**Orchard spraying drone: product brief**

**Who and why**
- A rental firm hires battery multirotor drones to fruit growers by the season. Tractors compact wet ground and can't reach steep rows.
- Operators change often. Units are dropped on tailgates, hosed down and flown again.

**Work**
- Rated payload 50 kg, in a 45 L tank.
- At least 6 minutes of hover with full load on one battery, keeping 15 percent of its charge. The tank empties within one flight.
- Peak thrust at least 1.6 times the full weight, for gusts between rows.
- Mist whose droplet size the pilot can change in flight. Left and right can spray alone, with no dripping when shut off.
- The pilot sees the liquid left and the flow on each side.
- It holds its height over trees and detects obstacles.

**Size and mass**
- At most 120 kg at take-off.
- Ready to fly, it fits a 3.3 m square landing platform.
- Packed, it fits 1.1 x 1.1 m of pick-up bed, 1.05 m high.
- A battery weighs at most 15 kg.

**Handling**
- One person packs and unpacks it without tools. Nothing may drop on hands, and it must not take off half unpacked.
- Batteries change without tools.
- It fills from a hose of 60 mm outside diameter.
- Blades and spray heads are replaced in the field with hand tools.

**Environment**
- Farm chemicals, suspended powders, sun and dust, at 0 to 45 °C.
- Electronics sealed to IP65.

**Business**
- 2,000 a year.
- A mid-priced working machine: purchase price matters, and so do days out of service.
- The maker assembles and tests aircraft, with its own machining, wiring and electronics benches. Regional suppliers offer composites, sheet metal, plastics, rubber, castings, forgings, extrusions, springs and finishing.

**Design reasoning**

**1. The weight sets the power**

My mass budget is 50.0 kg with battery. The pieces and wiring add up to an estimated 56 kg, so I size for 106 kg at take-off. Each of four rotors then lifts 106 x 9.81 / 4 = 260 N in hover. For gusts I take 465 N a rotor, which is 4 x 465 / (106 x 9.81) = 1.8 times the weight.

**2. Four large rotors**

- A 54 inch rotor sweeps 1.48 m². Its ideal hover power is 260^1.5 / √(2 x 1.225 x 1.48) = 2.2 kW. With a figure of merit of 0.74 and 87 percent electrical efficiency (both estimates) it draws 3.4 kW.
- Four 40 inch rotors would draw 3.4 x 54 / 40 = 4.6 kW each and cut hover to about 5.8 minutes, so they fail.
- Eight rotors in coaxial pairs could survive a dead motor. Four more motors and blade pairs add 4 x (2.67 + 0.48) = 12.6 kg, which gives 119 kg before hubs and controllers. That uses up the mass limit.
- Motors stand at ±795 mm. Blade tips reach 45 + 641 = 686 mm, so neighbouring discs clear by 1,590 - 1,372 = 218 mm.
- Each motor drives directly. Hover needs about 14.5 N m at 1,940 rpm, against 22 N m rated. Peak thrust needs 26 N m at 2,600 rpm, or 26 x 272 / 0.87 = 8.1 kW. That is only 1 percent under the motor's 8.2 kW for 30 s, on an estimated efficiency, and has to be measured; 1.6 times the weight needs 8.1 x (1.6 / 1.8)^1.5 = 6.8 kW. A charged pack could drive it past 8.2 kW, so each controller caps its draw at 8.2 kW. Two 6003 bearings carry the rotor, and the lower one takes its thrust.

**3. The tank hangs between the beams**

A tank slung wholly under the frame would lift the deck by about 210 mm and push the packed height past 1.05 m. So the HDPE tank drops between two box beams 320 mm apart, and its shoulders spread over them. Four load cells under the shoulders weigh what is left.

The beams are 60 x 25 x 2 mm 6061. Cast A356 corner blocks join them and hold the arms and legs. The deck falls 5° toward the tail.

The legs are 30 x 2 mm tube. With the whole weight on one foot and no help from the braces, a front leg bends most at its socket's mouth, 143 mm inboard of the foot: 1,040 x 0.143 = 149 N m, or 129 MPa. Against 276 MPa at yield, that leaves a factor of two for a hard landing.

**4. Arms that fold and stay put**

Removable arms would need a 120 A connector each and could get lost. I fold them by 123°, front arms rearward and rear arms forward. The pins lean 20° at the front and 12° at the rear, so that the folded arms nest.

A leaning pin lets an arm swing by its own weight. A front arm of about 5.4 kg, centred at most 0.65 m out, gives up to 5.4 x 9.81 x 0.65 x sin 20° = 12 N m. Four nested disc springs press a friction washer with 4 x 1.4 = 5.6 kN, for an estimated 20 N m.

The arm is a 50 x 46 mm carbon tube. At the socket's mouth, 582 mm from the motor, peak thrust bends it with 271 N m, or 78 MPa. Its strength at the rivet holes and the fatigue of the cast hinge are still to be worked out.

**5. A lock that can't be half shut**

- Peak thrust puts 465 x 0.672 = 312 N m on the hinge. Through the lean, and with motor torque, (312 sin 20° + 26 cos 20°) / 0.087 m = 1.5 kN tries to open it.
- An eccentric shaft pulls a hook with 2.5 kN and stops 8° past centre. The hook's own pivot is a second eccentric, which sets that force and takes up wear.
- The red handle shuts only over a hook that is home. A sensor then sees its flag, and the flight controller can refuse to start.

**6. Droplet size separate from flow**

Pressure nozzles tie droplet size to flow, and powders wear them. I use four 54 mm spinning discs, whose speed sets the droplets. They hang in pairs under the rear arms, in the downwash and behind the forward sensors.

Emptying 45 L in 7.5 minutes gives each disc 1.5 L/min. At 14,000 rpm the rim runs at 40 m/s, and flinging the liquid takes 0.025 x 40 x 0.027 = 0.027 N m, against 0.06 N m rated.

Each side has its own pump, driven by magnets through a sealed can, so there is no shaft seal to wear. A 48 mm impeller at 8,000 rpm has a 20 m/s tip and should give about 2 bar. A two-channel meter reads both flows, and a sprung valve by each pair of heads shuts the line. The 5 mm hoses below it still hold 2.6 mL each; if that drips, the valves must move to the heads.

**7. Battery, current and leads**

- The pack has 19 cells in series. It holds 72.2 V x 30 Ah = 2.17 kWh and weighs 14.0 kg. Hover with spraying takes 197 A, so 85 percent lasts 0.85 x 30 / 197 h = 7.8 minutes.
- Thrust sets the number of cells. At half charge, 18 would give an estimated 1.67 times the full weight in mild air, but only 1.67 x 1.11 / 1.225 = 1.5 in the thinner air at 45 °C. The 19th brings that to about 1.5 x (19 / 18)² = 1.67.
- A full pack stands at 19 x 4.35 V = 83 V. Lift motors, disc motors and pumps are bought for that. The transistors of the controllers and converters are rated 120 V, and the switching spikes on a full pack are to be measured.
- Pointed tongues guide the pack onto a socket with floating blades, rated 300 A, or 600 A for 30 s. One sprung bail latches both sides.
- The controllers sit on the arms near their motors, with their fins in the airflow. AWG8 leads run through the hinges, with a slack loop under the frame.
- Liquid hoses follow the side beams and pass inside the rear arms.
- Lidar and three radars watch obstacles and height. Two antennas give position.

**8. Making 2,000 a year**

- *Corner blocks, hinge forks and sockets:* gravity cast A356, mostly with 1.5° draft and 1.5 mm of stock on machined faces. One fork and one socket serve all four corners, turned over for the other hand. The corner blocks' leg sleeves need chills, because thinner walls between them and the riser freeze first.
- *Motor saddles:* die cast A380, two alike round each tube.
- *Cases, covers and spray parts:* injection moulded, with 2.5 mm walls on the covers and cases. Glass-filled nylon takes load, ASA takes sun, and PP and PPS touch liquid.
- *Tank:* rotomoulded with 4 mm walls. Ten inserts sit in blind pockets, so no screw pierces it.
- *Lock shaft, hook and hinge pin:* 420 stainless, hardened and ground.
- *Beams, legs and braces:* sawn and drilled in jigs, the braces' ends pressed flat.
- *Bought:* carbon tubes and blades, motors, pumps' drives, pack, sensors, valves and fittings.

**9. Assembly and service**

1. Bond and screw beams and corner blocks; add legs, braces, lower sensors and tail case.
2. Bond in stubs and forks, pin the arms, and set each lock.
3. Fit motors and controller cases, lay the arm looms, solder them to their boards and close the cases; then fit the spray heads.
4. Lower the tank with its pumps and meter onto the load cells, and join the hoses.
5. Fit nose and boards, lay the other looms, fit the battery bay, test with water, and close the covers.
6. Fit hubs and matched blades, then the pack.

A blade comes off with one shoulder screw and its lock nut. A spray head comes off its stem with two screws, a hose union and a plug. A broken arm is workshop work: its tube is bonded and riveted, and its leads are soldered.

**10. Check against the brief**

- *50 kg and 45 L:* met; the sums above carry 50 kg, and the tank as drawn holds about 47 L up to its neck.
- *Take-off mass, 120 kg:* met at an estimated 106 kg, though 6 kg over my own budget.
- *Hover, 6 minutes:* met by calculation with a warm pack, 7.8 minutes, or 7.4 in the thinner air at 45 °C; a pack at 0 °C is to be tested.
- *Emptying in one flight:* to be tested, at 6 L/min.
- *Thrust, 1.6:* met by calculation on a charged pack in mild air, 1.8 for 30 s. At half charge in 45 °C air it isn't shown: the estimated 1.67 clears 1.6 by only 4 percent and is to be measured. A shortfall would need other blades or motors. The leads limit lasting thrust to an estimated 1.24.
- *3.3 m platform:* met, 2.96 m.
- *Packed size:* an estimated 0.98 x 0.99 x 0.93 m, to be measured.
- *Battery, 15 kg:* met, 14.0 kg, changed without tools.
- *Packing by one person:* no tools needed; friction and start interlock to be tested. Lifting it onto the pick-up stays open: without its pack it weighs 56 - 14 = 42 kg, too much for one person, so a ramp or hoist must be added. Nothing senses a blade still folded, so the flight controller first turns each rotor at idle and refuses take-off unless its current fits two spread blades; the limits have to be found by test.
- *60 mm hose:* met; the strainer is 75 mm wide inside at its foot.
- *Field repair:* met for blades and heads.
- *Separate sides and flow:* met, with a pump for each side and a meter that spans 0.3 to 12 L/min, against 3 L/min.
- *Liquid left:* weighed by the load cells; accuracy in flight to be tested.
- *Droplets, dripping, height holding and obstacles:* to be tested.
- *Chemicals, powders, sun, dust, 0 to 45 °C and IP65:* to be tested. The lift motors' windings are varnished but open; the buyer must say whether IP65 covers them, and if so the motors must be sealed ones.
- *Drops on tailgates:* not worked out; the buyer has to name a height.
- *2,000 a year:* the processes suit it.
- *Price:* not costed; days lost to an arm repair are also to be worked out.

Other weak spots: a dead lift motor brings the aircraft down. The flight controller holds it inside a mapped boundary, set back from paths, houses and the pilot by the distance it can travel as it falls; that has to be worked out, and may leave row ends unsprayed. With the aircraft level, about a centimetre of liquid stays behind the outlet until the nose dips. The leg sleeves of the corner blocks may be porous, so the first blocks are X-rayed there before any of them flies.

design.py (build123d, millimetres) builds the pieces and their assembly, and ends with product, the parts list, where each made piece names the folder of its shop programs. Its other words: bodies: what moves as one, the first standing still; joins: how the copies of a body hold; joints: a tree, each at 0 in the pose drawn; stops: copies that meet at the end of a range; springs: their two ends; cables: drawn only; order: each copy with the way it comes from, and how far; show: about six seconds of the product at work; set: formed after fitting; yearly: how many are made in a year; spec: the ratings, loads, sizes and flows of such a product; drives: what moves each axis; tools: tool points with their payload; balances: it walks, flies, swims or balances; harnesses: wires and cables with their ends, holds and runs, cut to length. Part 1 of 5:

FILE: design.py
"""Four-rotor orchard spraying drone with folding arms, a 45 L tank and four mist heads. The nose points to -y."""
import functools
import math
from collections import namedtuple

from build123d import *


# ---------------------------------------------------------------- sizes
FRONT, REAR = -1, 1  # sign of y
LEFT, RIGHT = 1, -1  # sign of x
MOTOR_XY = 795
ARM_Z = {FRONT: 532, REAR: 467}
DRAFT = 1  # mouldings
CAST_DRAFT = 1.5
STOCK = 1.5  # on cast faces that are machined
SKIN = 2.5  # wall of covers and cases
COVE, ROOT = 1.5, 1  # radii in the inside corners of mouldings and at the roots of their ribs and bosses
SHUT_OFF = 3.5  # lean of edges along which the halves of a mould shut on each other
EDGE_BREAK = 0.3  # on cut edges that a hand meets
PITCH = {3: 0.5, 4: 0.7, 5: 0.8, 6: 1, 8: 1.25, 10: 1.5}
CLEAR = {3: 3.4, 4: 4.5, 5: 5.5, 6: 6.6}
PILOT = {2.9: 2.3, 3.5: 2.8, 4.2: 3.3}  # for thread-forming screws
NUT_HOLE, NUT_HEAD = 7, 1  # rivet nuts M5
RIVET_HOLE = 4.9
FOAM, FOAM_GAP = 2, 1.35  # closed-cell foam under the covers, which close on hard stops

# Centre frame. The deck is its middle plane, which falls toward the tail; tank, nose and battery are sized from it.
DECK_Z, DECK_SLOPE = 503, 5
NODE_X = 160
NODE_Y = {FRONT: -300, REAR: 390}
BEAM_W, BEAM_H, BEAM_WALL = 25, 60, 2
SEAT_Z = BEAM_H / 2 + NUT_HEAD  # where things stand on the beams
HUB_HALF, HUB_TOP, HUB_WALL = 14, 32, 5
HUB_ACROSS = 45  # from the node to the cross beam's end
HUB_ALONG = {FRONT: 56, REAR: 79}  # and to the side beam's
SPIGOT_L, SPIGOT_PLAY, SPIGOT_R, SPIGOT_SCREWS = 45, 0.4, 2, (12, 34)  # milled to a glue gap in the beams
WINDOW_D, WINDOW_AT, PASSAGE_D = 36, 10, 28  # cable ways in the corner blocks
GNSS_AT, WHIP_AT, SHOULDER_SCREWS = (-10, 4), (-36, -3), ((-10, -30), (6, 38))  # from the front left node

# Arms and hinges, in the arm's frame: x outward, the fold pin toward +y
TUBE_D, TUBE_BORE = 50, 46
SLEEVE_D, SLEEVE_BORE, SLEEVE_LIP, SLEEVE_MOUTH = 58, 50.2, 6, 42
STUB_SEAT, SOCKET_END, ROOT_RIVET, HINGE_AT = 26, 74, 54, 134
FORK_L, SOCKET_L, FORK_RIVET, SOCKET_RIVET = 58, 90, 36, 62
TUBE_OVERHANG = 34  # beyond the motor's axis
PIN_D, PIN_Y, PIN_PLAY, BUSH_D, BUSH_L = 10, 45, 0.04, 12, 10
KNUCKLE_R, WEB_ANGLE, WEB_L, WEB_FOOT = 12, 58, 53, 12
TONGUE_HALF, FORK_GAP, FORK_HALF, FORK_FLOOR, FORK_BACK, FORK_CORNER = 26, 27.5, 38, 12.5, 28, 6.5
FOLD, CANT = 123, {FRONT: 20, REAR: 12}  # the pins lean so that folded arms nest; the spray discs pass 90 mm over the ground
HORN_FROM, HORN_TO, HORN_HALF = 27, 38, 8  # pads that meet when the arm is folded, from the pin
SHIM, FRICTION_WASHER, PIN_WASHER = (16, 10.05, 1), (22, 10.2, FORK_GAP - TONGUE_HALF), (20, 10.5, 2)
HINGE_SPRING, HINGE_SPRINGS = (20, 10.2, 1.1, 0.11), 4  # DIN 2093 A 20, nested, at 3/4 of their travel: 5.6 kN, or 20 N m of friction

# Arm lock: a hook on the fork, drawn tight by an eccentric shaft in the socket
LATCH_Y, LATCH_PIVOT, LATCH_CATCH, LATCH_SPRING, LATCH_REST, LATCH_OPEN = -42, 15, 11, 39, -1, 17
LATCH_T, LATCH_SLOT, LATCH_FLOOR, LATCH_HALF, LATCH_OUT = 10, 10.6, -31.5, 12, -52
LEVER_BACK, LEVER_NOSE, LEVER_TAIL, LEVER_LIP, SEAT_R, SEAT_FLANK, THROAT_R = 12, 41, 41, 4.2, 6.5, 30, 2.2
CAM_JOURNAL, CAM_D, CAM_THROW, CAM_PAST, CLAMP_OPEN = 12, 9, 1.4, 8, 174  # shut, it lies 8 degrees past centre and pulls 2.5 kN
CAM_HEAD, CAM_TAIL, CLIP_GROOVE, CLIP_SLOT, CLIP_D, CLIP_T = (16, 12), (9, 7), 6, 0.8, 12, 0.7  # across and over the flats; groove for DIN 6799 size 6
ADJUSTER, ADJUSTER_THROW, ADJUSTER_SLOT, SET_SCREW = (8, 9, 10), 0.4, 1.5, (4, 5)  # the hook's pivot: foot, eccentric and head
HANDLE_T, HANDLE_GAP, HANDLE_PLAY, HANDLE_WEB, HANDLE_FLAG = 2, 12.3, 0.2, (-82, -14), (-43, -33)  # from the shaft
FORK_BOSS, SOCKET_BOSS, SENSOR_AT, SENSOR_H = 46, 26, (40, -37), 6
SPRING_D, SPRING_WIRE, SPRING_FITTED, SPRING_FREE, SPRING_SEAT = 7, 0.9, 19, 22.5, 1.5
BLADE_STRAP, BLADE_STRAP_X = (57, TUBE_D, 25), {FRONT: -540, REAR: -450}  # from the motor's axis

# Arm ends, from the point where the motor's axis meets the tube's
MOTOR_Z, MOTOR_SCREWS = 33, [(x, y) for x in (-20, 20) for y in (-33, 33)]
BELL_D, BELL_RIM, BELL_Z, BELL_TOP = 134, 146, 49, 105
STATOR_D, STATOR_Z, STACK, BEARING_Z = 120, 53, 40, (40, 82)
AIR_INLET = 3  # chamfer of the motor's foot, which lets the cooling air in under the coils
SADDLE_L, SADDLE_HALF, SADDLE_WALL, SADDLE_GAP, HANG_SCREWS = 56, 41, 3.5, 1, [(-9, 0), (9, 0)]
GUARD = [(-53, -38, 54, 36), (-27, -53, 76, 54), (30, -54, 78, 56)]  # z, x from, x to, half width
GUARD_DRAINS, DRAIN_D = [(-30, -26), (-30, 26), (38, -18), (38, 18)], 7
PEDESTAL_D, PEDESTAL_SLOT = 36, 5  # the ring by which guard and outer spray head bear on the saddle
HUB_D, HUB_BORE, HUB_H, HUB_HOLE, HUB_SCREWS = 56, 20, 40, 5.1, [(18, 0), (0, 18), (-18, 0), (0, -18)]
PLATE_T, PLATE_END, PIVOT_R, PIVOT_D, PIVOT_SHOULDER, WASHER_T, SPACER_D = 6, 16, 45, 10, 30, 2, 48
ROOT_R, ROOT_T, ROOT_L, BLADE_FOLD, CONING = 20, 15, 32, 102, 2.5
BLADE = [(22, 17, 34, 12, 0), (42, 19, 40, 12, 3), (80, 25, 66, 12, 13), (140, 32, 102, 12, 19), (210, 33, 108, 11, 16), (320, 29, 94, 9, 12),
         (440, 23, 75, 7, 10), (550, 15, 56, 5, 8), (610, 8, 42, 3.6, 7), (641, -2, 24, 2.4, 7)]  # span, leading edge, chord, thickness, pitch
ROTOR_POSE = {"FL": -52, "FR": 24, "RL": -8, "RR": -14}

# Motor controller on the tube's side: x along the arm, z away from the tube
ESC_X, ESC_L, ESC_W, ESC_RIM = -137, 150, 82, 60
STRAP_X, STRAP_Y, STRAP_L, STRAP_HALF, STRAP_TOP, STRAP_GAP = (-160, -80), 33, 18, 40, 9, 2
ESC_INLET_X, ESC_INLET_D, INLET_HOLE, PHASE_Z, PHASE_HOLE, AUX_Z, AUX_HOLE = -188, 22, 16, 40, 20, 43, 10
MARKER_L, MARKER_W, MARKER_H = 42, 20, 16  # the red lamp on each front controller
SINK_BASE, SINK_FINS, SINK_FIN_PITCH, SINK_STEP, PAD_X, PAD_W, PAD_T, PAD_GAP = 4, 11, 8, 3, (-140, -104), 41, 1.5, 1.2
BOARD_T, ESC_T, ESC_BOARD, ESC_BOARD_SCREWS = 1.6, 2, (140, 72), [(x, y) for x in (-2, 36) for y in (-25, 25)] + [(-64, -30), (-64, 30)]
LEAD_X, LEAD_PITCH, PHASE_X, PHASE_PITCH, LEAD_HOLE = ESC_INLET_X - ESC_X, 11, 40, 13.5, 4.6  # solder holes

# Spray heads, from the top of the stem down
HEAD_Z, HEAD_PITCH, HOSE_HOLE, HANGER_PEG = -53, 240, 20, 5
STEM = [(19, 0), (20, -2), (21.5, -70), (27, -99), (28, -100), (29, -147)]
STEM_TOP, STEM_GATE = 4.5, 5  # the wall that it hangs by, and the hole that takes the sprue out of it
HEAD_FLOOR, HEAD_WALL, HEAD_LIP, HEAD_LEAD_Z, HEAD_MOTOR_R, HEAD_PILOT = -161, 3, 12, -12, 13.5, 16
PIPE_D, PIPE_WALL, PIPE_X, PIPE_TOP, PIPE_Z, PIPE_BEND, PIPE_TURN, PIPE_SPOUT = 6, 0.8, 37, -133, -163.8, 12, 70, 23.5
DISC_D, DISC_Z, DISC_T, DISC_HUB, DISC_RIBS, SHAFT_D, SHAFT_FLAT = 54, -182, 2, 12, 24, 6, 2.5
VALVE_IN, VALVE_OUT, VALVE_HALF = -44, -66, 30

# Landing gear
LEG_D, LEG_WALL, LEG_LEAN, LEG_BEARING, LEG_SEAT, LEG_BOLT, LEG_BOSS = 30, 2, 18, 59, 50, 30, 20
LEG_TOP = {FRONT: (-3, 30, -26), REAR: (-3, -56, -26)}  # from the left nodes
LEG_END_Z, FOOT_D, FOOT_H, FOOT_NECK, FOOT_SCREW = 13, 64, 18, 34, 22
BRACE_Z, BRACE_D, BRACE_WALL, BRACE_FLAT, BRACE_EYE = 232, 20, 1.5, 26, 9
BRACE_DRAIN, BRACE_DRAIN_AT = 4, 50  # vent and drain under each side brace, and their distance from its eyes
COLLAR_D, COLLAR_UP, COLLAR_DOWN, COLLAR_BOLT, LUG_T, LUG_AT, LUG_ROOT = 38, 60, 28, 40, 4.5, 29, 2

# Tank and pumps
TANK_WALL, TANK_EDGE, TANK_FLOOR, TANK_SHOULDER, TANK_TOP = 4, 18, -308, 47, 182
TANK_HALF = [(50, TANK_FLOOR, 30), (134, -258, 30), (141, TANK_SHOULDER, 10), (230, TANK_SHOULDER, 22), (226, 156, 30), (80, TANK_TOP, 60)]
TANK_SIDE = [(-166, -330, 0), (-215, -60, 200), (-238, 70, 100), (-230, 200, 0), (131, 200, 0), (135, -82, 200), (108, -250, 40), (10, -330, 0)]
SWAGE, SWAGE_EDGE = 3, 5  # raised panels that stiffen the walls: height, and width of their sloping edge
SIDE_SWAGE = [(-185, 20, 12), (-185, -45, 12), (70, -95, 12), (108, -70, 12), (108, 20, 12)]  # y, z
FRONT_SWAGE = [(-100, 55, 12), (-100, -70, 12), (-62, -112, 12), (62, -112, 12), (100, -70, 12), (100, 55, 12)]  # from the flow meter
INSERT_D, INSERT_L, INSERT_THREAD = 9, 13, 11.5  # M5 inserts, set hot in blind moulded pockets, so that the wall stays whole
NECK_Y, NECK_D, NECK_TOP, FILLER_D, FILLER_SEAT, VENT_Y, VENT_HOLE = 20, 116, 208, 92, 98, -115, 12
BAYONET_D, BAYONET_DOWN, BAYONET_TURN = 10, 10, 16
STRAINER_L, STRAINER_WALL, CAP_SKIRT, CAP_GAP, CAP_SEAL = 90, 2, 26, 3.4, (NECK_D + 2, FILLER_D + 3, 5)
PUMP_Y, PUMP_DROP, OUTLET_D, OUTLET_SCREWS = -118, 43, 24, [(x, y) for x in (-14, 14) for y in (-22, 22)]
OUTLET_FLANGE, OUTLET_GAP, OUTLET_SEAL, OUTLET_LAND = 66, 2.3, (36, 27, 4), (36.5, 0.8)  # the seal lies in a routed recess and is squeezed 0.9
OUTLET_HOLE, METER_SLOT = 6.8, 7.5  # room for the scatter of the tank's inserts, 1.2 and 1.4 mm over these two patterns
VOLUTE_X, VOLUTE_R, PUMP_FACE, PUMP_FLANGE, PUMP_SCREW_R, PUMP_WALL, FLANGE_T = 40, 27, 59, 39, 34.5, 3, 4
SPOUT, SPOUT_D, IMPELLER_D, IMPELLER_H = (48, -42, 20), 18, 48, 15
SPOUT_THREAD, SPOUT_PITCH, SPOUT_DEPTH, FITTING_L, UNION_L, UNION_GRIP = 13.16, 1.337, 9, 22, 28, 12  # G1/4
FILTER_THREAD, FILTER_PITCH, FILTER_DEPTH, FILTER_FACE, FILTER_D, FILTER_SEAT = 27, 2, 10, -32, 18, 38  # M27 x 2
METER_Z, METER_SCREW, METER_PORT, METER_REACH = -150, 36, 18, 46
CELL_Y, CELL_SCREW, CELL_REACH, CELL_GAP, TANK_PAD, TANK_PAD_T = (-160, 70), 16, 30, 1, (40, 70), 4

# Nose. Rows: z, rear y, half width, y of the cheek's corner, half width of the face, y of the face
NOSE_FLOOR, NOSE_RIM, NOSE_BACK = -80, 60, -316
TRAY = [(NOSE_FLOOR, -255, 62, -378, 42, -426), (-32, -254, 102, -384, 48, -438), (NOSE_RIM, -252, 108, -392, 52, -461)]
COVER = [(0, -248, 112, -395, 56, -473), (7, -249, 111, -394, 55, -471), (35, -252, 104, -368, 48, -428), (62, -258, 86, -318, 40, -350)]
NOSE_SCREWS = [(s * x, y, z) for s in (-1, 1) for x, y, z in ((92, -267, 33), (86, -368, 23))]  # z: above the cover's rim
TRAY_SCREW, GROMMET_HOLE, TRAY_GROMMETS, TRAY_GROMMET_Z, COAX_HOLE = 42, 30, (-40, 0, 40), -52, (-290, 41)
COAX_HOLE_D, LOOM_BORE, LOOM_PITCH = 8, 7, 10
BREATHER, BREATHER_HOLE, NOSE_BREATHER, TAIL_BREATHER = (14, 0.4), 5, (0, -369), (60, -30)  # membranes that let the pressure in and keep water out
IMU_SIZE, IMU_Z = (44, 32, 16), -6  # on the tray's back wall
RADAR_Z, RADAR_W, RADAR_H, RADAR_SCREWS = 2, 70, 108, [(x, y) for x in (-26, 26) for y in (-48, 48)]
LOUVRES, LOUVRE_X, LOUVRE_DEPTH = (-10, 2, 14, 26, 38), 78, 1
TRAY_RIBS = (-64, -52, 52, 64)  # they bear on the front beam and take the nose's moment
LIDAR_Y, LIDAR_Z, LIDAR_D, LIDAR_H, LIDAR_SCREW_R, TURRET_D = -408, 81, 80, 73, 30, 88
CAMERA_Y, CAMERA_SCREW = -402, 17
SHOULDER_Z, SHOULDER_TOP, TOWER_D, TOWER_TOP = -18, 50, (56, 44), 153
SHOULDER = [(-47, 58, 3), (28, 58, 10), (72, -7, 8), (24, -69, 8), (-47, -84, 3)]  # from the front left node
FLIGHT_BOARD, FLIGHT_AT, FLIGHT_SCREWS = (160, 70), (0, -293, 42), [(x, y) for x in (-74, 74) for y in (-12, 29)]
SPRAY_BOARD, SPRAY_AT, SPRAY_SCREWS = (104, 54), (0, -358, -70), [(x, y) for x in (-47, 47) for y in (-22, 22)]

# Lamp and radars on the braces
BRACKET_W, BRACKET_T, BRACKET_UP, BRACKET_DOWN, BRACKET_BACK, BRACE_BOLT = 90, 2, 12, 68, 66, 30
BRACE_SPACER = (10, 5.3, 20)  # spacers that keep these bolts from crushing the braces
LAMP_Z, LAMP_SCREW, TERRAIN_Y, TERRAIN_SCREW, DRUM_Z = -44, 30, 38, 28, -62

# Battery and tail case. In the case's frame z points aft and y down.
PACK_Y, PACK_L, PACK_HALF, PACK_FOOT, PACK_BAND, PACK_LEDGE, PACK_RIB = 267, 206, 132, -218, 150, 100, 40
RIB_W, RIB_H, RIB_POINT, PACK_LEAD, PACK_PLAY = 16, 4, 14, 12, 1.5  # the pack finds its bay from 15 mm off, and the socket's blades float 2.5
GUIDE_Y, GUIDE_L, GUIDE_T, GUIDE_SCREW, GUIDE_SKIRT, GUIDE_EAVE = 247, 126, 4, 41, 56, -14
BAIL_Z, BAIL_X, BAIL_T, BAIL_BEND, BAIL_BAR, BAIL_OPEN, BAIL_SPRING = 46, 155, 3, 4, (-94, 42, 64), 12, -30  # bar: y, z from, z to, from the pivot
BAIL_BUSH, BAIL_EYE, EAR_T, PACK_LUG, HOOK_GAP = (6, 4.2, 4), 6.3, 5, (-4, 10, 14), 1  # lug: y from, y to, height
SOCKET_TOP, POST_X, POST_Y, POST_D, DATA_AT = 70, 14, -35, 12, (0, -21)
POST_PROUD, POST_FLANGE, POST_SPRING = 0.3, (18, 2), (14, 6.4, 1.5, 0.1)  # copper bushes carry the screws' force past the laminate; DIN 6796 washers keep it
TAIL_Z, TAIL_W, TAIL_H, TAIL_DEPTH, TAIL_SCREW, TAIL_FOOT, TAIL_LID = 16, 204, 112, 92, 55, 3, 12
TAIL_FLANGE, LID_HOLE, LID_SCREWS = (234, 124), 7, [(x, y) for x in (-110, 110) for y in (-42, 42)]
TAIL_GROMMETS, TAIL_GROMMET_Z = (-78, -39, 0, 39, 78), 66
POWER_BOARD, POWER_T, POWER_Z, POWER_SCREWS = (186, 96), 2, 10, [(s * x, y) for s in (-1, 1) for x, y in ((87, -42), (58.5, -8), (87, 42))]

# ---------------------------------------------------------------- frames
DECK = Pos(0, 0, DECK_Z) * Rot(-DECK_SLOPE, 0, 0)
FLIP = Rot(180, 0, 0)
TO_X, TO_Y = Rot(0, 90, 0), Rot(-90, 0, 0)  # turn z onto +x, +y
FROM_X, FROM_Y = Rot(0, -90, 0), Rot(90, 0, 0)  # and onto -x, -y
X, Y, Z = Vector(1, 0, 0), Vector(0, 1, 0), Vector(0, 0, 1)
ON_FLOOR = (Align.CENTER, Align.CENTER, Align.MIN)


def tan(degrees):
    return math.tan(math.radians(degrees))


def polar(r, degrees):
    return r * math.cos(math.radians(degrees)), r * math.sin(math.radians(degrees))


def point(frame, x=0, y=0, z=0):
    return (frame * Pos(x, y, z)).position


def heading(frame, way=Z):
    return (point(frame, *way) - point(frame)).normalized()


def between(a, b, z):
    """The first coordinate of the line from a to b, where the second is z."""
    return a[0] + (b[0] - a[0]) * (z - a[1]) / (b[1] - a[1])


def on_front(a, b, z):
    """A frame on a leaning front wall through (y, z) points a and b: z out of the wall, y up it."""
    return Pos(0, between(a, b, z), z) * Rot(90 + math.degrees(math.atan2(a[0] - b[0], b[1] - a[1])), 0, 0)


class Corner:
    """The frames of one corner of the aircraft, with its arm and its leg."""

    def __init__(self, end, side):
        self.end, self.side = end, side
        self.name = "FR"[end == REAR] + "LR"[side == RIGHT]
        self.hand = -end * side  # 1 if the arm folds counter-clockwise, seen from above
        self.handed = Location() if self.hand > 0 else FLIP
        self.node = DECK * Pos(side * NODE_X, NODE_Y[end], 0)
        start = point(self.node)
        dx, dy = side * MOTOR_XY - start.X, end * MOTOR_XY - start.Y
        self.reach, self.bearing = math.hypot(dx, dy), math.degrees(math.atan2(dy, dx))
        self.root = Pos(start.X, start.Y, ARM_Z[end]) * Rot(0, 0, self.bearing)
        self.canted = self.root * Rot(side * CANT[end], 0, 0)
        self.upright = self.canted * Pos(HINGE_AT, 0, 0)
        self.hinge = self.upright * self.handed
        self.tip = self.root * Pos(self.reach, 0, 0)
        self.esc = self.tip * self.handed * FROM_Y
        x, y, z = LEG_TOP[end]
        self.leg = Pos(point(self.node, side * x, y, z)) * Rot(0, 0, end * (90 - side * (90 - LEG_BEARING))) * Rot(0, -LEG_LEAN, 0)
        self.collar = self.leg * Pos(0, 0, -self.down_to(BRACE_Z - BRACE_WALL))
        eyes = [point(self.collar * LEVEL, -LUG_AT, s * LUG_AT, BRACE_WALL) for s in (-1, 1)]
        self.cross_eye, self.side_eye = sorted(eyes, key=lambda p: abs(p.X))

    def down_to(self, z):
        """How far down the leg the height z lies."""
        return (point(self.leg).Z - z) / math.cos(math.radians(LEG_LEAN))


LEVEL = Rot(0, LEG_LEAN, 0)  # from a leg's frame back to level
FL, FR, RL, RR = CORNERS = [Corner(end, side) for end in (FRONT, REAR) for side in (LEFT, RIGHT)]
LEFT_CORNER = {FRONT: FL, REAR: RL}
FACE = on_front(*[(row[5], row[0]) for row in TRAY[1:]], RADAR_Z)
METER = on_front(TANK_SIDE[0], TANK_SIDE[1], METER_Z) * Pos(0, 0, SWAGE)
TAIL = DECK * Pos(0, NODE_Y[REAR] + BEAM_W / 2 + NUT_HEAD + TAIL_FOOT, TAIL_Z) * TO_Y
PUMP = DECK * Pos(0, PUMP_Y, TANK_FLOOR - OUTLET_GAP - PUMP_DROP)
HOOD = DECK * Pos(0, 0, NOSE_RIM + FOAM_GAP)
SINK_Z = ESC_RIM + FOAM_GAP
ESC_BOARD_Z = SINK_Z - SINK_STEP - PAD_GAP  # its solder side, which faces the open top of the case
BRACKET = Pos(0, FL.cross_eye.Y - BRACE_D / 2, BRACE_Z)
DRUM = Pos(0, RL.cross_eye.Y, BRACE_Z)


def brace_frame(a, b):
    return Plane((a + b) / 2, x_dir=b - a, z_dir=Z).location


# ---------------------------------------------------------------- features
Bore = namedtuple("Bore", "at along d depth kind", defaults=[""])  # kind: "tap" or "ream"


def bore_in(frame, d, depth, kind=""):
    """A hole down the z axis of a frame."""
    return Bore(point(frame), -heading(frame), d, depth, kind)


def outline(corners, plane=Plane.XY):
    """A sketch through corners (x, y) or (x, y, radius)."""
    with BuildSketch(plane) as sketch:
        Polygon(*[c[:2] for c in corners], align=None)
        for radius in sorted({c[2] for c in corners if len(c) > 2 and c[2] > 0}):
            fillet([v for v in sketch.vertices() if any(c[2:] == (radius,) and math.dist(c[:2], (v.X, v.Y)) < 0.001 for c in corners)], radius)
    return sketch.sketch


def oblong(w, h, r=0, x=0, y=0):
    return [(x + i * w / 2, y + j * h / 2, r) for i, j in ((-1, -1), (1, -1), (1, 1), (-1, 1))]


def inset(corners, wall):
    """The same outline, one wall further in."""
    flat = [Vector(*c[:2]) for c in corners]
    turn = math.copysign(1, sum(a.cross(b).Z for a, b in zip(flat, flat[1:] + flat[:1])))
    moved = []
    for k, (here, corner) in enumerate(zip(flat, corners)):
        a, b = (here - flat[k - 1]).normalized(), (flat[(k + 1) % len(flat)] - here).normalized()
        there = here + Z.cross(a + b) * (turn * wall / (1 + a.dot(b)))
        radius = corner[2] if len(corner) > 2 else 0
        moved.append((there.X, there.Y, radius and max(radius - wall * turn * math.copysign(1, a.cross(b).Z), 0.5)))
    return moved


def lofted(rows):
    """A solid ruled through rows of (z, corners)."""
    with BuildPart() as body:
        loft([outline(corners, Plane.XY.offset(z)).face() for z, corners in rows], ruled=True)
    return body.part


def slab(corners, z0, z1, draft=0):
    """An outline at z0, drawn up or down to z1; it narrows by the draft on its way."""
    if draft:
        return lofted([(z0, corners), (z1, inset(corners, abs(z1 - z0) * tan(draft)))])
    with BuildPart() as body:
        extrude(outline(corners, Plane.XY.offset(z0)), z1 - z0, Z)
    return body.part


def parted(corners, up, down, draft=CAST_DRAFT):
    """An outline drafted both ways from the parting at z = 0."""
    return slab(corners, 0, up, draft) + slab(corners, 0, -down, draft)


def spun(profile):
    """A profile of (r, z) revolved about z."""
    with BuildPart() as body:
        revolve(outline(profile, Plane.XZ), Axis.Z)
    return body.part


def peg(d, z0, z1, draft=0):
    """A round boss or hole, d across at z0; it narrows by the draft toward z1, or widens if that is negative."""
    return spun([(0, z0), (d / 2, z0), (d / 2 - abs(z1 - z0) * tan(draft), z1), (0, z1)])


def rooted(d, z0, z1, draft):
    """A boss that stands on a wall at z0, with a fillet at its root."""
    foot, sunk = d / 2 + 1.2 * ROOT, z0 - math.copysign(ROOT, z1 - z0)
    return spun([(0, sunk), (foot, sunk), (foot, z0), (d / 2, z0, ROOT), (d / 2 - abs(z1 - z0) * tan(draft), z1), (0, z1)])


def dished(shape, end):
    """The room inside a tray (end 0) or a lid (end -1), rounded where the walls meet its floor or roof."""
    with BuildPart() as room:
        add(shape)
        fillet(room.faces().sort_by(Axis.Z)[end].edges(), COVE)
    return room.part


def blended(a, b, radius=COVE):
    """Two solids as one, with a fillet where they meet."""
    with BuildPart() as body:
        add([a, b])
        fillet([edge for edge in body.edges() if all(shape.shell().distance_to(edge @ 0.5) < 0.001 for shape in (a, b))], radius)
    return body.part


def at_each(spots, shape):
    return [Pos(*spot) * shape for spot in spots]


def drilled(bores):
    """What drills, reamers and taps take out, with the drill's point."""
    tools = []
    for at, along, d, depth, kind in bores:
        r, end = ((d - PITCH[d]) / 2, depth + 3 * PITCH[d]) if kind == "tap" else (d / 2, depth)
        steps = [(r, depth), (r, end)] if kind == "tap" else []
        tools.append(Plane(at, z_dir=along) * spun([(0, -1), (d / 2, -1), (d / 2, depth), *steps, (0, end + r * tan(31))]))
    return tools


def port_hole(port, d, way):
    """A grommet's hole, as a slide that draws this way leaves it."""
    return Plane(point(port), z_dir=way) * peg(d, -SKIN - 1.5, 120)


def cut(*shapes):
    """Takes the shapes out of the part that is being built."""
    add(list(shapes), mode=Mode.SUBTRACT)


def with_holes(blank, bores):
    with BuildPart() as piece:
        add(blank)
        cut(*drilled(bores))
    return piece.part


def flatted(z0, z1, draft=0):
    """The flatted shaft of the small motors, or a seat for it that opens toward z1."""
    return peg(SHAFT_D, z0, z1, -draft) - slab(oblong(4, 8, 0, SHAFT_FLAT + 2), z0, z1, draft)


def other_hand(shape, about=Plane.YZ):
    with BuildPart() as mirrored:
        mirror(shape, about)
    return mirrored.part


# ---------------------------------------------------------------- centre frame
SIDE_BEAM = (NODE_Y[FRONT] + HUB_ALONG[FRONT], NODE_Y[REAR] - HUB_ALONG[REAR])
CROSS_BEAM = NODE_X - HUB_ACROSS
SIDE_NUTS = [y + s * CELL_SCREW for y in CELL_Y for s in (-1, 1)] + [GUIDE_Y + s * GUIDE_SCREW for s in (-1, 1)]
SIDE_SCREWS = [SIDE_BEAM[0] + s for s in SPIGOT_SCREWS] + [SIDE_BEAM[1] - s for s in SPIGOT_SCREWS]
CROSS_SCREWS = [side * (CROSS_BEAM - s) for side in (LEFT, RIGHT) for s in SPIGOT_SCREWS]
SIDE_BEAM_BORES = [Bore((0, y, BEAM_H / 2), -Z, NUT_HOLE, 4) for y in SIDE_NUTS] + [Bore((BEAM_W / 2, y, 0), -X, CLEAR[6], BEAM_W + 1) for y in SIDE_SCREWS]


def make_side_beam():
    with BuildPart() as beam:
        with BuildSketch(Plane.XZ.offset(-SIDE_BEAM[1])):
            RectangleRounded(BEAM_W, BEAM_H, BEAM_WALL)
            Rectangle(BEAM_W - 2 * BEAM_WALL, BEAM_H - 2 * BEAM_WALL, mode=Mode.SUBTRACT)
        extrude(amount=SIDE_BEAM[1] - SIDE_BEAM[0])
        cut(*drilled(SIDE_BEAM_BORES))
    return beam.part


def cross_beam_bores(end):
    bores = [Bore((x, BEAM_W / 2, 0), -Y, CLEAR[6], BEAM_W + 1) for x in CROSS_SCREWS]
    bores += [Bore((s * TRAY_SCREW, 0, BEAM_H / 2), -Z, NUT_HOLE, 4) for s in (-1, 1)]
    return bores + [Bore((s * TAIL_SCREW, BEAM_W / 2, 0), -Y, NUT_HOLE, 4) for s in (-1, 1) if end == REAR]


def make_cross_beam(end):
    with BuildPart() as beam:
        with BuildSketch(Plane.YZ):
            RectangleRounded(BEAM_W, BEAM_H, BEAM_WALL)
            Rectangle(BEAM_W - 2 * BEAM_WALL, BEAM_H - 2 * BEAM_WALL, mode=Mode.SUBTRACT)
        extrude(amount=CROSS_BEAM, both=True)
        cut(*drilled(cross_beam_bores(end)))
    return beam.part


def corner_axes(end):
    """The frames of arm and leg in a left corner block."""
    corner = LEFT_CORNER[end]
    return corner.node.inverse() * corner.canted, corner.node.inverse() * corner.leg


def corner_plan(end):
    arm, along = corner_axes(end)[0] * Rot(-CANT[end], 0, 0), -end * HUB_ALONG[end]
    flanks = [(p.X, p.Y, 7) for p in (point(arm, STUB_SEAT + 8, s * end * 34) for s in (-1, 1))]
    return [(-HUB_ACROSS, -end * HUB_HALF, 2), (-HUB_HALF, -end * HUB_HALF, 3), (-HUB_HALF, along, 2), (HUB_HALF, along, 2), *flanks, (-HUB_ACROSS, end * (HUB_HALF + 4), 2)]


SPIGOT_W, SPIGOT_H = (size - 2 * BEAM_WALL - SPIGOT_PLAY for size in (BEAM_W, BEAM_H))


def spigots(end):
    """Frames at the roots of a left corner block's spigots, x along each beam."""
    return Pos(-HUB_ACROSS, 0) * Rot(0, 0, 180), Pos(0, -end * HUB_ALONG[end]) * Rot(0, 0, -end * 90)


@functools.cache
def corner_pattern(end):
    """The outside of a left corner block: hub, a spigot for each beam, and the sleeves of arm and leg."""
    arm, leg = corner_axes(end)
    h = SPIGOT_H / 2 + STOCK
    with BuildPart() as block:
        add(leg * spun([(0, HUB_WALL), (LEG_BOSS, HUB_WALL, 4), (LEG_BOSS, -LEG_SEAT, 1.5), (0, -LEG_SEAT)]))
        cut(*[leg * Pos(0, 0, -LEG_BOLT) * turn * peg(14, LEG_BOSS - 1, LEG_BOSS + 1) for turn in (TO_Y, FROM_Y)])  # flats for the bolt
        add(parted(corner_plan(end), HUB_TOP, HUB_TOP))
        for spigot in spigots(end):
            add(spigot * parted(oblong(SPIGOT_L + 3, SPIGOT_W + 2 * STOCK, 2, SPIGOT_L / 2 - 1.5), h, h, DRAFT))
            cut(*[spigot * slab(oblong(SPIGOT_L - 6, SPIGOT_W - 8, 4, SPIGOT_L / 2 - 1), s * (h + 1), s * 5.5, 3) for s in (-1, 1)])
        add(arm * TO_X * spun([(0, STUB_SEAT), (SLEEVE_D / 2, STUB_SEAT), (SLEEVE_D / 2, SOCKET_END - 1), (0, SOCKET_END + 3)]))
    return block.part


def corner_core(end):
    """The sand core that hollows the hub and opens the cable way, with its prints."""
    arm, leg = corner_axes(end)
    r, inside = SLEEVE_BORE / 2 - STOCK, HUB_TOP - HUB_WALL
    with BuildPart() as hollow:
        add(parted([(x, y, max(radius, 3)) for x, y, radius in inset(corner_plan(end), HUB_WALL)], inside, inside))
        bosses = [Plane(b.at, z_dir=b.along) * peg(b.d + 7, -1, b.depth + 6) for b in corner_bores(end) if b.d < 6 and b.kind == "tap"]
        cut(arm * TO_X * peg(100, STUB_SEAT - HUB_WALL, 60), leg * peg(2 * LEG_BOSS - 1, HUB_WALL - 0.5, -LEG_SEAT), *bosses)
        add(arm * TO_X * spun([(0, SOCKET_END + 25), (r, SOCKET_END + 25), (r, STUB_SEAT + STOCK), (22, STUB_SEAT + STOCK), (22, WINDOW_AT + 4), (0, WINDOW_AT + 4)]))
        add(arm * TO_X * peg(PASSAGE_D, -60, STUB_SEAT) if end == FRONT else Pos(point(arm, WINDOW_AT)) * peg(WINDOW_D, -50, 50))
    return hollow.part


def corner_bores(end):
    arm, leg = corner_axes(end)
    half = BEAM_W / 2 - BEAM_WALL
    bores = [Bore((half, -end * (HUB_ALONG[end] + s), 0), -X, CLEAR[6], 2 * half + 1) for s in SPIGOT_SCREWS]
    bores += [Bore((-HUB_ACROSS - s, end * half, 0), -end * Y, 6, 2 * half + 2, "tap") for s in SPIGOT_SCREWS]
    bores += [bore_in(arm * Pos(ROOT_RIVET, 0, SLEEVE_D / 2), RIVET_HOLE, SLEEVE_D + 1), bore_in(leg * Pos(0, LEG_BOSS - 1, -LEG_BOLT) * TO_Y, CLEAR[5], 2 * LEG_BOSS)]
    if end == FRONT:
        bores += [Bore((*spot, HUB_TOP), -Z, 4, 10, "tap") for spot in SHOULDER_SCREWS]
        bores += [Bore((*GNSS_AT, HUB_TOP), -Z, 5, 8, "tap"), Bore((*WHIP_AT, -HUB_TOP), Z, 5, 8, "tap")]
    return bores


@functools.cache
def make_corner_block(end, side):
    if side == RIGHT:
        return other_hand(make_corner_block(end, LEFT))
    arm, leg = corner_axes(end)
    with BuildPart() as block:
        add(corner_pattern(end))
        cut(corner_core(end))
        cut(arm * TO_X * peg(SLEEVE_BORE, STUB_SEAT, SOCKET_END + 5))
        cut(leg * peg(LEG_D + 0.2, 0, -LEG_SEAT - 5))
        stock = slab(oblong(BEAM_H + 4, BEAM_W + 4), 0, SPIGOT_L + 1) - slab(oblong(SPIGOT_H, SPIGOT_W, SPIGOT_R), 0, SPIGOT_L + 1)
        cut(*[spigot * TO_X * stock for spigot in spigots(end)])
        cut(*drilled(corner_bores(end)))
    return block.part


# ---------------------------------------------------------------- landing gear
def leg_length(end):
    return round(LEFT_CORNER[end].down_to(LEG_END_Z), 1)


def leg_bores(end):
    bolts = LEG_BOLT, LEFT_CORNER[end].down_to(BRACE_Z - BRACE_WALL) - COLLAR_BOLT
    return [Bore((0, LEG_D / 2, -s), -Y, CLEAR[5], LEG_D + 1) for s in bolts] + [Bore((0, LEG_D / 2, FOOT_SCREW - leg_length(end)), -Y, PILOT[4.2], 4)]


def make_leg(end):
    with BuildPart() as leg:
        with BuildSketch():
            Circle(LEG_D / 2)
            Circle(LEG_D / 2 - LEG_WALL, mode=Mode.SUBTRACT)
        extrude(amount=-leg_length(end))
        cut(*drilled(leg_bores(end)))
    return leg.part


COLLAR_SEAT = COLLAR_D / 2 - COLLAR_BOLT * tan(0.6)
COLLAR_BORES = [Bore((0, COLLAR_SEAT, COLLAR_BOLT), -Y, CLEAR[5], COLLAR_D)] + [bore_in(LEVEL * Pos(-LUG_AT, s * LUG_AT), CLEAR[5], LUG_T + 1) for s in (-1, 1)]


def collar_moulding():
    """A sleeve on the leg, with a level lug for the ends of two braces."""
    foot, top = ((COLLAR_D / 2 - abs(z) * tan(0.6), z) for z in (-COLLAR_DOWN, COLLAR_UP))
    sleeve = spun([(0, -COLLAR_DOWN), foot, (COLLAR_D / 2, 0, 100), top, (0, COLLAR_UP)])
    with BuildPart() as collar:
        add(slab([(8, -21, 6), (-25, -46, 8), (-44, -32, 8), (-30, 0, 10), (-44, 32, 8), (-25, 46, 8), (8, 21, 6)], -12, 20, DRAFT))
        add(blended(sleeve, LEVEL * slab(oblong(140, 140), -LUG_T, 0), LUG_ROOT), mode=Mode.INTERSECT)
        add(sleeve)
        cut(peg(LEG_D + 0.1, 0, COLLAR_UP, -0.6), peg(LEG_D + 0.1, 0, -COLLAR_DOWN, -0.6))
    return collar.part


def make_leg_collar():
    return with_holes(collar_moulding(), COLLAR_BORES)


SOLE = LEVEL * Pos(0, 0, -LEG_END_Z)


def make_foot():
    """Built on the leg's axis, from the leg's end; the sole lies level."""
    with BuildPart() as foot:
        add(SOLE * spun([(0, 0), (FOOT_D / 2 - 3, 0, 2), (FOOT_D / 2, 8), (FOOT_D / 2 - 3, FOOT_H - 3, 3), (14, FOOT_H + 3), (0, FOOT_H + 3)]))
        add(spun([(0, -3), (LEG_D / 2 + 4, -3), (LEG_D / 2 + 4, FOOT_NECK, 2), (0, FOOT_NECK)]))
        cut(peg(0.98 * LEG_D, 0, FOOT_NECK))
        cut(Pos(0, 0, FOOT_SCREW) * TO_Y * peg(CLEAR[4], 0, FOOT_D))
    return foot.part


BRACE_SPAN = {"side": (RL.side_eye - FL.side_eye).length, "front": 2 * FL.cross_eye.X, "rear": 2 * RL.cross_eye.X}


def brace_bores(kind):
    eyes = [Bore((s * BRACE_SPAN[kind] / 2, 0, BRACE_WALL), -Z, CLEAR[5], 5) for s in (-1, 1)]
    if kind == "side":
        return eyes + [Bore((s * (BRACE_SPAN[kind] / 2 - BRACE_DRAIN_AT), 0, -BRACE_D / 2), Z, BRACE_DRAIN, 5) for s in (-1, 1)]
    way = Y if kind == "front" else Z
    return eyes + [Bore(X * (s * BRACE_BOLT) + way * (BRACE_D / 2), -way, *size) for size in ((BRACE_SPACER[0] + 0.2, 6), (CLEAR[5], BRACE_D + 1)) for s in (-1, 1)]


def make_brace(kind):
    """A tube with both ends pressed flat."""
    flat = BRACE_SPAN[kind] / 2 + BRACE_EYE - BRACE_FLAT
    full, wide = flat - 1.2 * BRACE_D, math.pi * (BRACE_D - BRACE_WALL) / 2 + BRACE_WALL
    with BuildPart() as brace:
        for wall, mode in ((0, Mode.ADD), (BRACE_WALL, Mode.SUBTRACT)):
            with BuildSketch(Plane.YZ.offset(full)):
                SlotOverall(BRACE_D - 2 * wall + 0.1, BRACE_D - 2 * wall + 0.05)
            with BuildSketch(Plane.YZ.offset(flat)):
                SlotOverall(wide - 2 * wall, max(2 * (BRACE_WALL - wall), 0.1))
            loft(ruled=True, mode=mode)
        with BuildSketch(Plane.YZ):
            Circle(BRACE_D / 2)
            Circle(BRACE_D / 2 - BRACE_WALL, mode=Mode.SUBTRACT)
        extrude(amount=full)
        with BuildSketch(Plane.YZ.offset(flat)):
            SlotOverall(wide, 2 * BRACE_WALL)
        extrude(amount=BRACE_FLAT)
        mirror(about=Plane.YZ)
        cut(*drilled(brace_bores(kind)))
    return brace.part


def make_lamp_bracket():
    """Hangs on the front brace: the lamp on its web, the terrain radar under its foot."""
    t = BRACKET_T
    with BuildPart() as bracket:
        section = outline([(0, BRACKET_UP), (-t, BRACKET_UP), (-t, -BRACKET_DOWN, 2 * t), (BRACKET_BACK, -BRACKET_DOWN), (BRACKET_BACK, t - BRACKET_DOWN), (0, t - BRACKET_DOWN, t)], Plane.YZ)
        extrude(section, BRACKET_W / 2, both=True)
        fillet(bracket.edges().filter_by(Axis.Y).group_by(Axis.Z)[-1] + bracket.edges().filter_by(Axis.Z).group_by(Axis.Y)[-1], 3 * t)
        for s in (-1, 1):
            cut(Pos(s * BRACE_BOLT, 0, 0) * FROM_Y * peg(CLEAR[5], 0, t), Pos(s * LAMP_SCREW, 0, LAMP_Z) * FROM_Y * peg(CLEAR[4], 0, t))
            cut(Pos(s * TERRAIN_SCREW, TERRAIN_Y, -BRACKET_DOWN) * peg(CLEAR[4], 0, t))
    return bracket.part


# ---------------------------------------------------------------- hinges
STUB_END = HINGE_AT - SLEEVE_LIP
STUB_BORES = [Bore((x, 0, TUBE_D / 2), -Z, RIVET_HOLE, TUBE_D + 1) for x in (ROOT_RIVET, HINGE_AT - FORK_RIVET)]
FACE_EDGE = PIN_Y - KNUCKLE_R + 1.2  # the stop face is milled up to here
TONGUE_BACK = KNUCKLE_R + 1.5
FORK_BORES = [Bore((0, PIN_Y, FORK_HALF), -Z, BUSH_D, 2 * FORK_HALF + 2, "ream"), Bore((FORK_RIVET, 0, SLEEVE_D / 2), -Z, RIVET_HOLE, SLEEVE_D + 1),
              Bore((LATCH_PIVOT, LATCH_Y, LATCH_HALF), -Z, ADJUSTER[0], 2 * LATCH_HALF + 2, "ream"), Bore((LATCH_PIVOT, LATCH_Y, LATCH_HALF), -Z, ADJUSTER[2], LATCH_HALF - 2, "ream"),
              Bore((*SENSOR_AT, LATCH_HALF), -Z, 3, 2 * LATCH_HALF + 1, "tap")]
SET_SCREW_SEAT = Pos(LATCH_PIVOT, LATCH_Y - (ADJUSTER[0] - PIN_PLAY) / 2 - SET_SCREW[1], -(LATCH_HALF + LATCH_SLOT / 2) / 2) * FROM_Y
SET_SCREW_BORE = bore_in(SET_SCREW_SEAT * Pos(0, 0, 0.8), SET_SCREW[0], SET_SCREW[1] + 3, "tap")
SOCKET_BORES = [Bore((0, PIN_Y, TONGUE_HALF), -Z, BUSH_D, 2 * TONGUE_HALF + 2, "ream"), Bore((LATCH_CATCH, LATCH_Y, LATCH_HALF), -Z, CAM_TAIL[0], 2 * LATCH_HALF + 2, "ream"),
                Bore((LATCH_CATCH, LATCH_Y, LATCH_HALF), -Z, CAM_JOURNAL, LATCH_HALF - 2, "ream"), Bore((SOCKET_RIVET, 0, SLEEVE_D / 2), -Z, RIVET_HOLE, SLEEVE_D + 1)]
HORN = Pos(0, PIN_Y) * Rot(0, 0, 90 - FOLD / 2)  # x along the pad


def make_arm_stub():
    with BuildPart() as stub:
        with BuildSketch(Plane.YZ.offset(STUB_SEAT)):
            Circle(TUBE_D / 2)
            Circle(TUBE_BORE / 2, mode=Mode.SUBTRACT)
        extrude(amount=STUB_END - STUB_SEAT)
        cut(*drilled(STUB_BORES))
    return stub.part

def hinge_pattern(length, half, boss):
    """Either half of a hinge as the die forms it: a sleeve, a webbed knuckle with its stop horn on one side, the latch's boss on the other."""
    edge = lambda x: PIN_Y + KNUCKLE_R / math.sin(math.radians(WEB_ANGLE)) - x / tan(WEB_ANGLE)
    face = -STOCK - half * tan(CAST_DRAFT)
    with BuildPart() as casting:
        with BuildSketch():
            with BuildLine():
                start = Vector(0, PIN_Y) + Vector(*polar(KNUCKLE_R, WEB_ANGLE))
                heel = (face, PIN_Y - math.sqrt(KNUCKLE_R**2 - face**2))
                ThreePointArc(start, (-KNUCKLE_R, PIN_Y), heel)
                Polyline(heel, (face, WEB_FOOT), (WEB_L, WEB_FOOT), (WEB_L, edge(WEB_L)), start)
            make_face()
        extrude(amount=half, taper=CAST_DRAFT)
        extrude(outline([(KNUCKLE_R, half), (WEB_L + 1, 9), (WEB_L + 1, half)], Plane.XZ), 2 * PIN_Y, both=True, mode=Mode.SUBTRACT)
        mirror(about=Plane.XY)
        add(TO_X * spun([(0, face - 2.2), (SLEEVE_D / 2, face - 0.2), (SLEEVE_D / 2, length), (0, length + 1)]))
        add(parted([(-STOCK, LATCH_OUT), (boss - 10, LATCH_OUT, 6), (boss, LATCH_Y, 4), (boss, -22), (-STOCK, -22)], LATCH_HALF, LATCH_HALF))
        add(HORN * parted([(8, -8), (HORN_FROM, STOCK), (HORN_TO, STOCK, 1), (HORN_TO - 10, -42), (8, -30)], HORN_HALF, HORN_HALF))
    return casting.part


def hinge_core(length):
    r, step = SLEEVE_BORE / 2 - STOCK, SLEEVE_LIP + STOCK
    return TO_X * spun([(0, -25), (SLEEVE_MOUTH / 2, -25), (SLEEVE_MOUTH / 2, step), (r, step), (r, length + 25), (0, length + 25)])


def hinge_half(length, half, boss):
    """The casting with the cuts that both halves share: stop face, stop pad, tube seat and latch slot."""
    with BuildPart() as hinge:
        add(hinge_pattern(length, half, boss))
        cut(hinge_core(length))
        cut(slab([(-8, -60), (0, -60), (0, FACE_EDGE), (-8, FACE_EDGE)], -50, 50))
        cut(HORN * slab(oblong(20, 4, 0, HORN_TO - 8, 2), -HORN_HALF, HORN_HALF))
        cut(TO_X * spun([(0, SLEEVE_LIP), (SLEEVE_BORE / 2, SLEEVE_LIP), (SLEEVE_BORE / 2, length - 0.6), (SLEEVE_BORE / 2 + 2, length + 1.4), (0, length + 1.4)]))
        cut(TO_X * peg(SLEEVE_MOUTH + 4, -1, 2, 45))  # no sharp edge at the cables
        cut(slab([(-5, -60), (boss + 5, -60), (boss + 5, LATCH_FLOOR), (-5, LATCH_FLOOR)], -LATCH_SLOT / 2, LATCH_SLOT / 2))
    return hinge.part


FORK_CASTING, SOCKET_CASTING = (FORK_L, FORK_HALF, FORK_BOSS), (SOCKET_L, TONGUE_HALF + 1, SOCKET_BOSS)


def make_hinge_fork():
    with BuildPart() as fork:
        add(hinge_half(*FORK_CASTING))
        gap = outline([(FORK_BACK, -FORK_GAP, FORK_CORNER), (70, -FORK_GAP), (70, FORK_GAP), (FORK_BACK, FORK_GAP, FORK_CORNER)], Plane.YZ.offset(FORK_FLOOR))
        extrude(gap, -30, mode=Mode.SUBTRACT)
        cut(Pos(LATCH_SPRING, LATCH_FLOOR, 0) * TO_Y * peg(SPRING_D + 1, -1, SPRING_SEAT))
        cut(*drilled(FORK_BORES + [SET_SCREW_BORE]))
    return fork.part


def make_arm_socket():
    with BuildPart() as socket:
        add(hinge_half(*SOCKET_CASTING))
        for s in (-1, 1):  # the tongue's cheeks
            cheek = slab([(-15, 5), (TONGUE_BACK, 5), (TONGUE_BACK, 70), (-15, 70)], s * TONGUE_HALF, s * (TONGUE_HALF + 8))
            cut(cheek, Pos(0, -20, 0) * cheek)
        cut(*drilled(SOCKET_BORES))
    return socket.part


PIN_HEAD, PIN_KEY, PIN_SOCKET, PIN_THREAD, PIN_BLANK = 12, 6, 5, 16, PIN_D - 0.65 * PITCH[PIN_D]
PIN_SHANK = SHIM[2] + TONGUE_HALF + FORK_HALF + PIN_WASHER[2] + 2


def make_hinge_pin():
    """From its shoulder, which draws the tongue down on the friction washer. The head slides in the upper lug, so the fork isn't bent."""
    head, r, end = (BUSH_D - PIN_PLAY) / 2, (PIN_D - PIN_PLAY) / 2, -PIN_SHANK - PIN_THREAD
    neck = [(PIN_BLANK / 2, -PIN_SHANK), *[(d / 2, -PIN_SHANK - PITCH[PIN_D]) for d in (PIN_BLANK, PIN_D)]]
    with BuildPart() as pin:
        add(spun([(0, PIN_HEAD), (head, PIN_HEAD), (head, 0), (r, 0), (r, -PIN_SHANK), *neck, (PIN_D / 2, end + 1), (PIN_D / 2 - 1, end), (0, end)]))
        cut(hexagon(PIN_KEY, PIN_HEAD - PIN_SOCKET, PIN_HEAD))
    return pin.part


ECCENTRIC = polar(CAM_THROW, -CAM_PAST)
LEVER_THROAT = ECCENTRIC[1] - CAM_D / 2
SEAT_X = SEAT_R - LATCH_PIVOT - LATCH_CATCH - ECCENTRIC[0] - CAM_D / 2  # as the clamp has stretched the hook; free, it is 0.13 shorter
LEVER_POCKET = LATCH_FLOOR + SPRING_SEAT - SPRING_FITTED - LATCH_Y
LEVER_EYES = [Bore((0, ADJUSTER_THROW, LATCH_T), -Z, ADJUSTER[1], LATCH_T + 2, "ream"), Bore((14, -7, LATCH_T), -Z, CLEAR[4], LATCH_T + 2)]  # the second holds it for milling
LEVER_BORES = [*LEVER_EYES, Bore((LATCH_SPRING - LATCH_PIVOT, -3, LATCH_T / 2), -Y, SPRING_D + 0.2, -3 - LEVER_POCKET)]


def lever_seat(stock=0):
    """From the lip round the seat to the throat; the lip overhangs the seat by 1.5."""
    apex = SEAT_X - (SEAT_R - stock) / math.cos(math.radians(SEAT_FLANK))
    flank = lambda y: (apex + abs(y - ECCENTRIC[1]) * tan(SEAT_FLANK), y)
    return [flank(LEVER_LIP), (*flank(ECCENTRIC[1]), SEAT_R - stock), (*flank(LEVER_THROAT + stock), THROAT_R - stock), (-14, LEVER_THROAT + stock, 3)]


def lever_outline(stock=0):
    heel = (-SLEEVE_D / 2 - LATCH_Y - ADJUSTER_THROW) / math.cos(math.radians(LATCH_OPEN)) + ADJUSTER_THROW  # open, its face lies on the sleeve
    tail = [(x, heel - x * tan(LATCH_OPEN), 1) for x in (LEVER_TAIL - 6, LEVER_TAIL)]
    hump = [(x, LATCH_FLOOR - LATCH_Y - x * tan(LATCH_REST), 1) for x in (-13, -7)]  # with the arm folded, it rests on the slot's floor
    return [*lever_seat(stock), *hump, (7, 8, 5), (13, -3, 4), (LEVER_TAIL - 10, -3, 2), *tail,
            (LEVER_TAIL, -LEVER_BACK, 3), (-LEVER_NOSE, -LEVER_BACK, 5), (-LEVER_NOSE, -5, 1), (8 - LEVER_NOSE, LEVER_LIP, 1)]


def make_latch_lever():
    """A hook with a lead-in ramp at one end, a thumb pad at the other; the eccentric pulls in line with its pivot."""
    with BuildPart() as lever:
        extrude(outline(lever_outline()), LATCH_T, Z)
        cut(*drilled(LEVER_BORES))
    return lever.part


def make_latch_adjuster():
    """The hook's pivot. Turned by its slot, it sets the clamp's force and takes up wear; a set screw holds it."""
    foot, eccentric, head = (d - PIN_PLAY for d in ADJUSTER)
    with BuildPart() as pin:
        add(spun([(0, -LATCH_HALF), (foot / 2 - 0.5, -LATCH_HALF), (foot / 2, 0.5 - LATCH_HALF), (foot / 2, 0), (0, 0)]))
        add([Pos(0, ADJUSTER_THROW) * peg(eccentric, -LATCH_SLOT / 2, LATCH_SLOT / 2), peg(head, LATCH_SLOT / 2, LATCH_HALF)])
        cut(slab(oblong(ADJUSTER_SLOT, 2 * head), LATCH_HALF - ADJUSTER_SLOT, LATCH_HALF))
    return pin.part


CAM_SHOULDER, CAM_END, CAM_STUB = LATCH_HALF + 0.1, HANDLE_GAP + HANDLE_T + 0.2, 2.5


def double_flat(d, flats, play=0):
    """The section that keys the handle on the shaft."""
    with BuildSketch() as section:
        Circle((d + play) / 2)
        Rectangle(2 * d, flats + play, mode=Mode.INTERSECT)
    return section.sketch


def make_latch_pin():
    """The eccentric shaft, as it lies when the clamp is shut; its thinner journal goes in past the hook."""
    (r, tail), stub, groove, cheek = ((d - PIN_PLAY) / 2 for d in (CAM_JOURNAL, CAM_TAIL[0])), CAM_TAIL[1] / 2, -CAM_END - CLIP_SLOT, LATCH_SLOT / 2
    with BuildPart() as shaft:
        add([peg(CAM_HEAD[0], CAM_SHOULDER, CAM_END), peg(2 * r, cheek, CAM_SHOULDER), Pos(*ECCENTRIC) * peg(CAM_D, -cheek, cheek)])
        add(spun([(0, -cheek), (tail, -cheek), (tail, -CAM_END), (CLIP_GROOVE / 2, -CAM_END), (CLIP_GROOVE / 2, groove),
                  (stub, groove), (stub, 0.5 - CAM_END - CAM_STUB), (stub - 0.5, -CAM_END - CAM_STUB), (0, -CAM_END - CAM_STUB)]))
        for end, (d, flats) in ((1, CAM_HEAD), (-1, CAM_TAIL)):
            cut(*[slab(oblong(d, 4, 0, 0, s * (flats / 2 + 2)), end * CAM_SHOULDER, end * CAM_END) for s in (-1, 1)])
    return shaft.part


HANDLE_BEND = HANDLE_T - LEVER_BACK  # where the cheeks turn into the web
HANDLE_CHEEK = [(HANDLE_WEB[1], HANDLE_BEND), (HANDLE_WEB[1], -9.5), (11.5, -9.5, 9), (11.5, 9.5, 9), (-8, 9.5, 8), (-18, -3, 4), (HANDLE_FLAG[1], -3, 2), (HANDLE_FLAG[1], 11, 2),
                (HANDLE_FLAG[0], 11, 2), (HANDLE_FLAG[0], -3, 2), (HANDLE_WEB[0], -3, 4), (HANDLE_WEB[0], HANDLE_BEND)]


def make_clamp_handle():
    """A channel that lies over the hook's back and thumb pad. It shuts only over a hook that is home, and then brings its flag under the lock sensor."""
    t, out = HANDLE_T, HANDLE_GAP + HANDLE_T
    with BuildPart() as handle:
        with BuildSketch(Plane.YZ.offset(HANDLE_WEB[0])):
            RectangleRounded(2 * (LEVER_BACK + t), 2 * out, 2 * t)
            RectangleRounded(2 * LEVER_BACK, 2 * HANDLE_GAP, t, mode=Mode.SUBTRACT)
            with Locations((HANDLE_BEND, 0)):
                Rectangle(4 * out, 4 * out, align=(Align.MIN, Align.CENTER), mode=Mode.SUBTRACT)
        extrude(amount=HANDLE_WEB[1] - HANDLE_WEB[0])
        for z, key in ((HANDLE_GAP, CAM_HEAD), (-out, CAM_TAIL)):
            add(slab(HANDLE_CHEEK, z, z + t))
            extrude(Pos(0, 0, z) * double_flat(*key, HANDLE_PLAY), t, mode=Mode.SUBTRACT)
    return handle.part


def make_ring(outside, bore, length):
    with BuildPart() as ring:
        with BuildSketch():
            Circle(outside / 2)
            Circle(bore / 2, mode=Mode.SUBTRACT)
        extrude(amount=length)
    return ring.part


def make_latch_spring():
    return make_ring(SPRING_D, SPRING_D - 2 * SPRING_WIRE, SPRING_FITTED)


# ---------------------------------------------------------------- arm ends
def tube_room(grow=0):
    return TO_X * peg(TUBE_D + 2 * grow, -300, 300)


def half_shell(length, half_width, gap, draft):
    """Half a sleeve over the arm tube, with a flange along each side."""
    with BuildPart() as shell:
        add(tube_room(SADDLE_WALL))
        add(slab(oblong(2 * length, 4 * half_width), gap, gap + SADDLE_WALL))
        add(slab(oblong(length, 2 * half_width, 6), gap, 40, draft), mode=Mode.INTERSECT)
    return shell.part


SADDLE_BORES = [Bore((*spot, MOTOR_Z), -Z, 4, 11, "tap") for spot in HANG_SCREWS]
STRAP_SCREWS = [(0, -STRAP_Y), (0, STRAP_Y)]


def saddle_casting():
    """Two of them clamp the tube; the motor's four screws draw them together."""
    with BuildPart() as saddle:
        add(half_shell(SADDLE_L, SADDLE_HALF, SADDLE_GAP, CAST_DRAFT))
        add(at_each(MOTOR_SCREWS, peg(14, SADDLE_GAP, MOTOR_Z, CAST_DRAFT)))
        add(at_each(HANG_SCREWS, peg(9, TUBE_D / 2, MOTOR_Z, 3)))
        add([slab(oblong(4, 2 * y, 0, x), SADDLE_GAP, MOTOR_Z - 1, CAST_DRAFT) for x, y in MOTOR_SCREWS if y > 0])
        add(peg(PEDESTAL_D + 3, MOTOR_Z, TUBE_D / 4, -CAST_DRAFT) - peg(PEDESTAL_D - 3, MOTOR_Z, TUBE_D / 4, 3))
        cut(tube_room())
        cut(*at_each(MOTOR_SCREWS, peg(CLEAR[6], MOTOR_Z, 0, -2)))
    return saddle.part


def make_motor_saddle():
    return with_holes(saddle_casting(), SADDLE_BORES)


def make_tube_strap():
    with BuildPart() as strap:
        add(half_shell(STRAP_L, STRAP_HALF, STRAP_GAP, DRAFT))
        add(at_each(STRAP_SCREWS, peg(12, STRAP_GAP, STRAP_TOP, DRAFT)))
        cut(tube_room(), *at_each(STRAP_SCREWS, peg(CLEAR[4], STRAP_GAP, STRAP_TOP, -DRAFT)))
    return strap.part
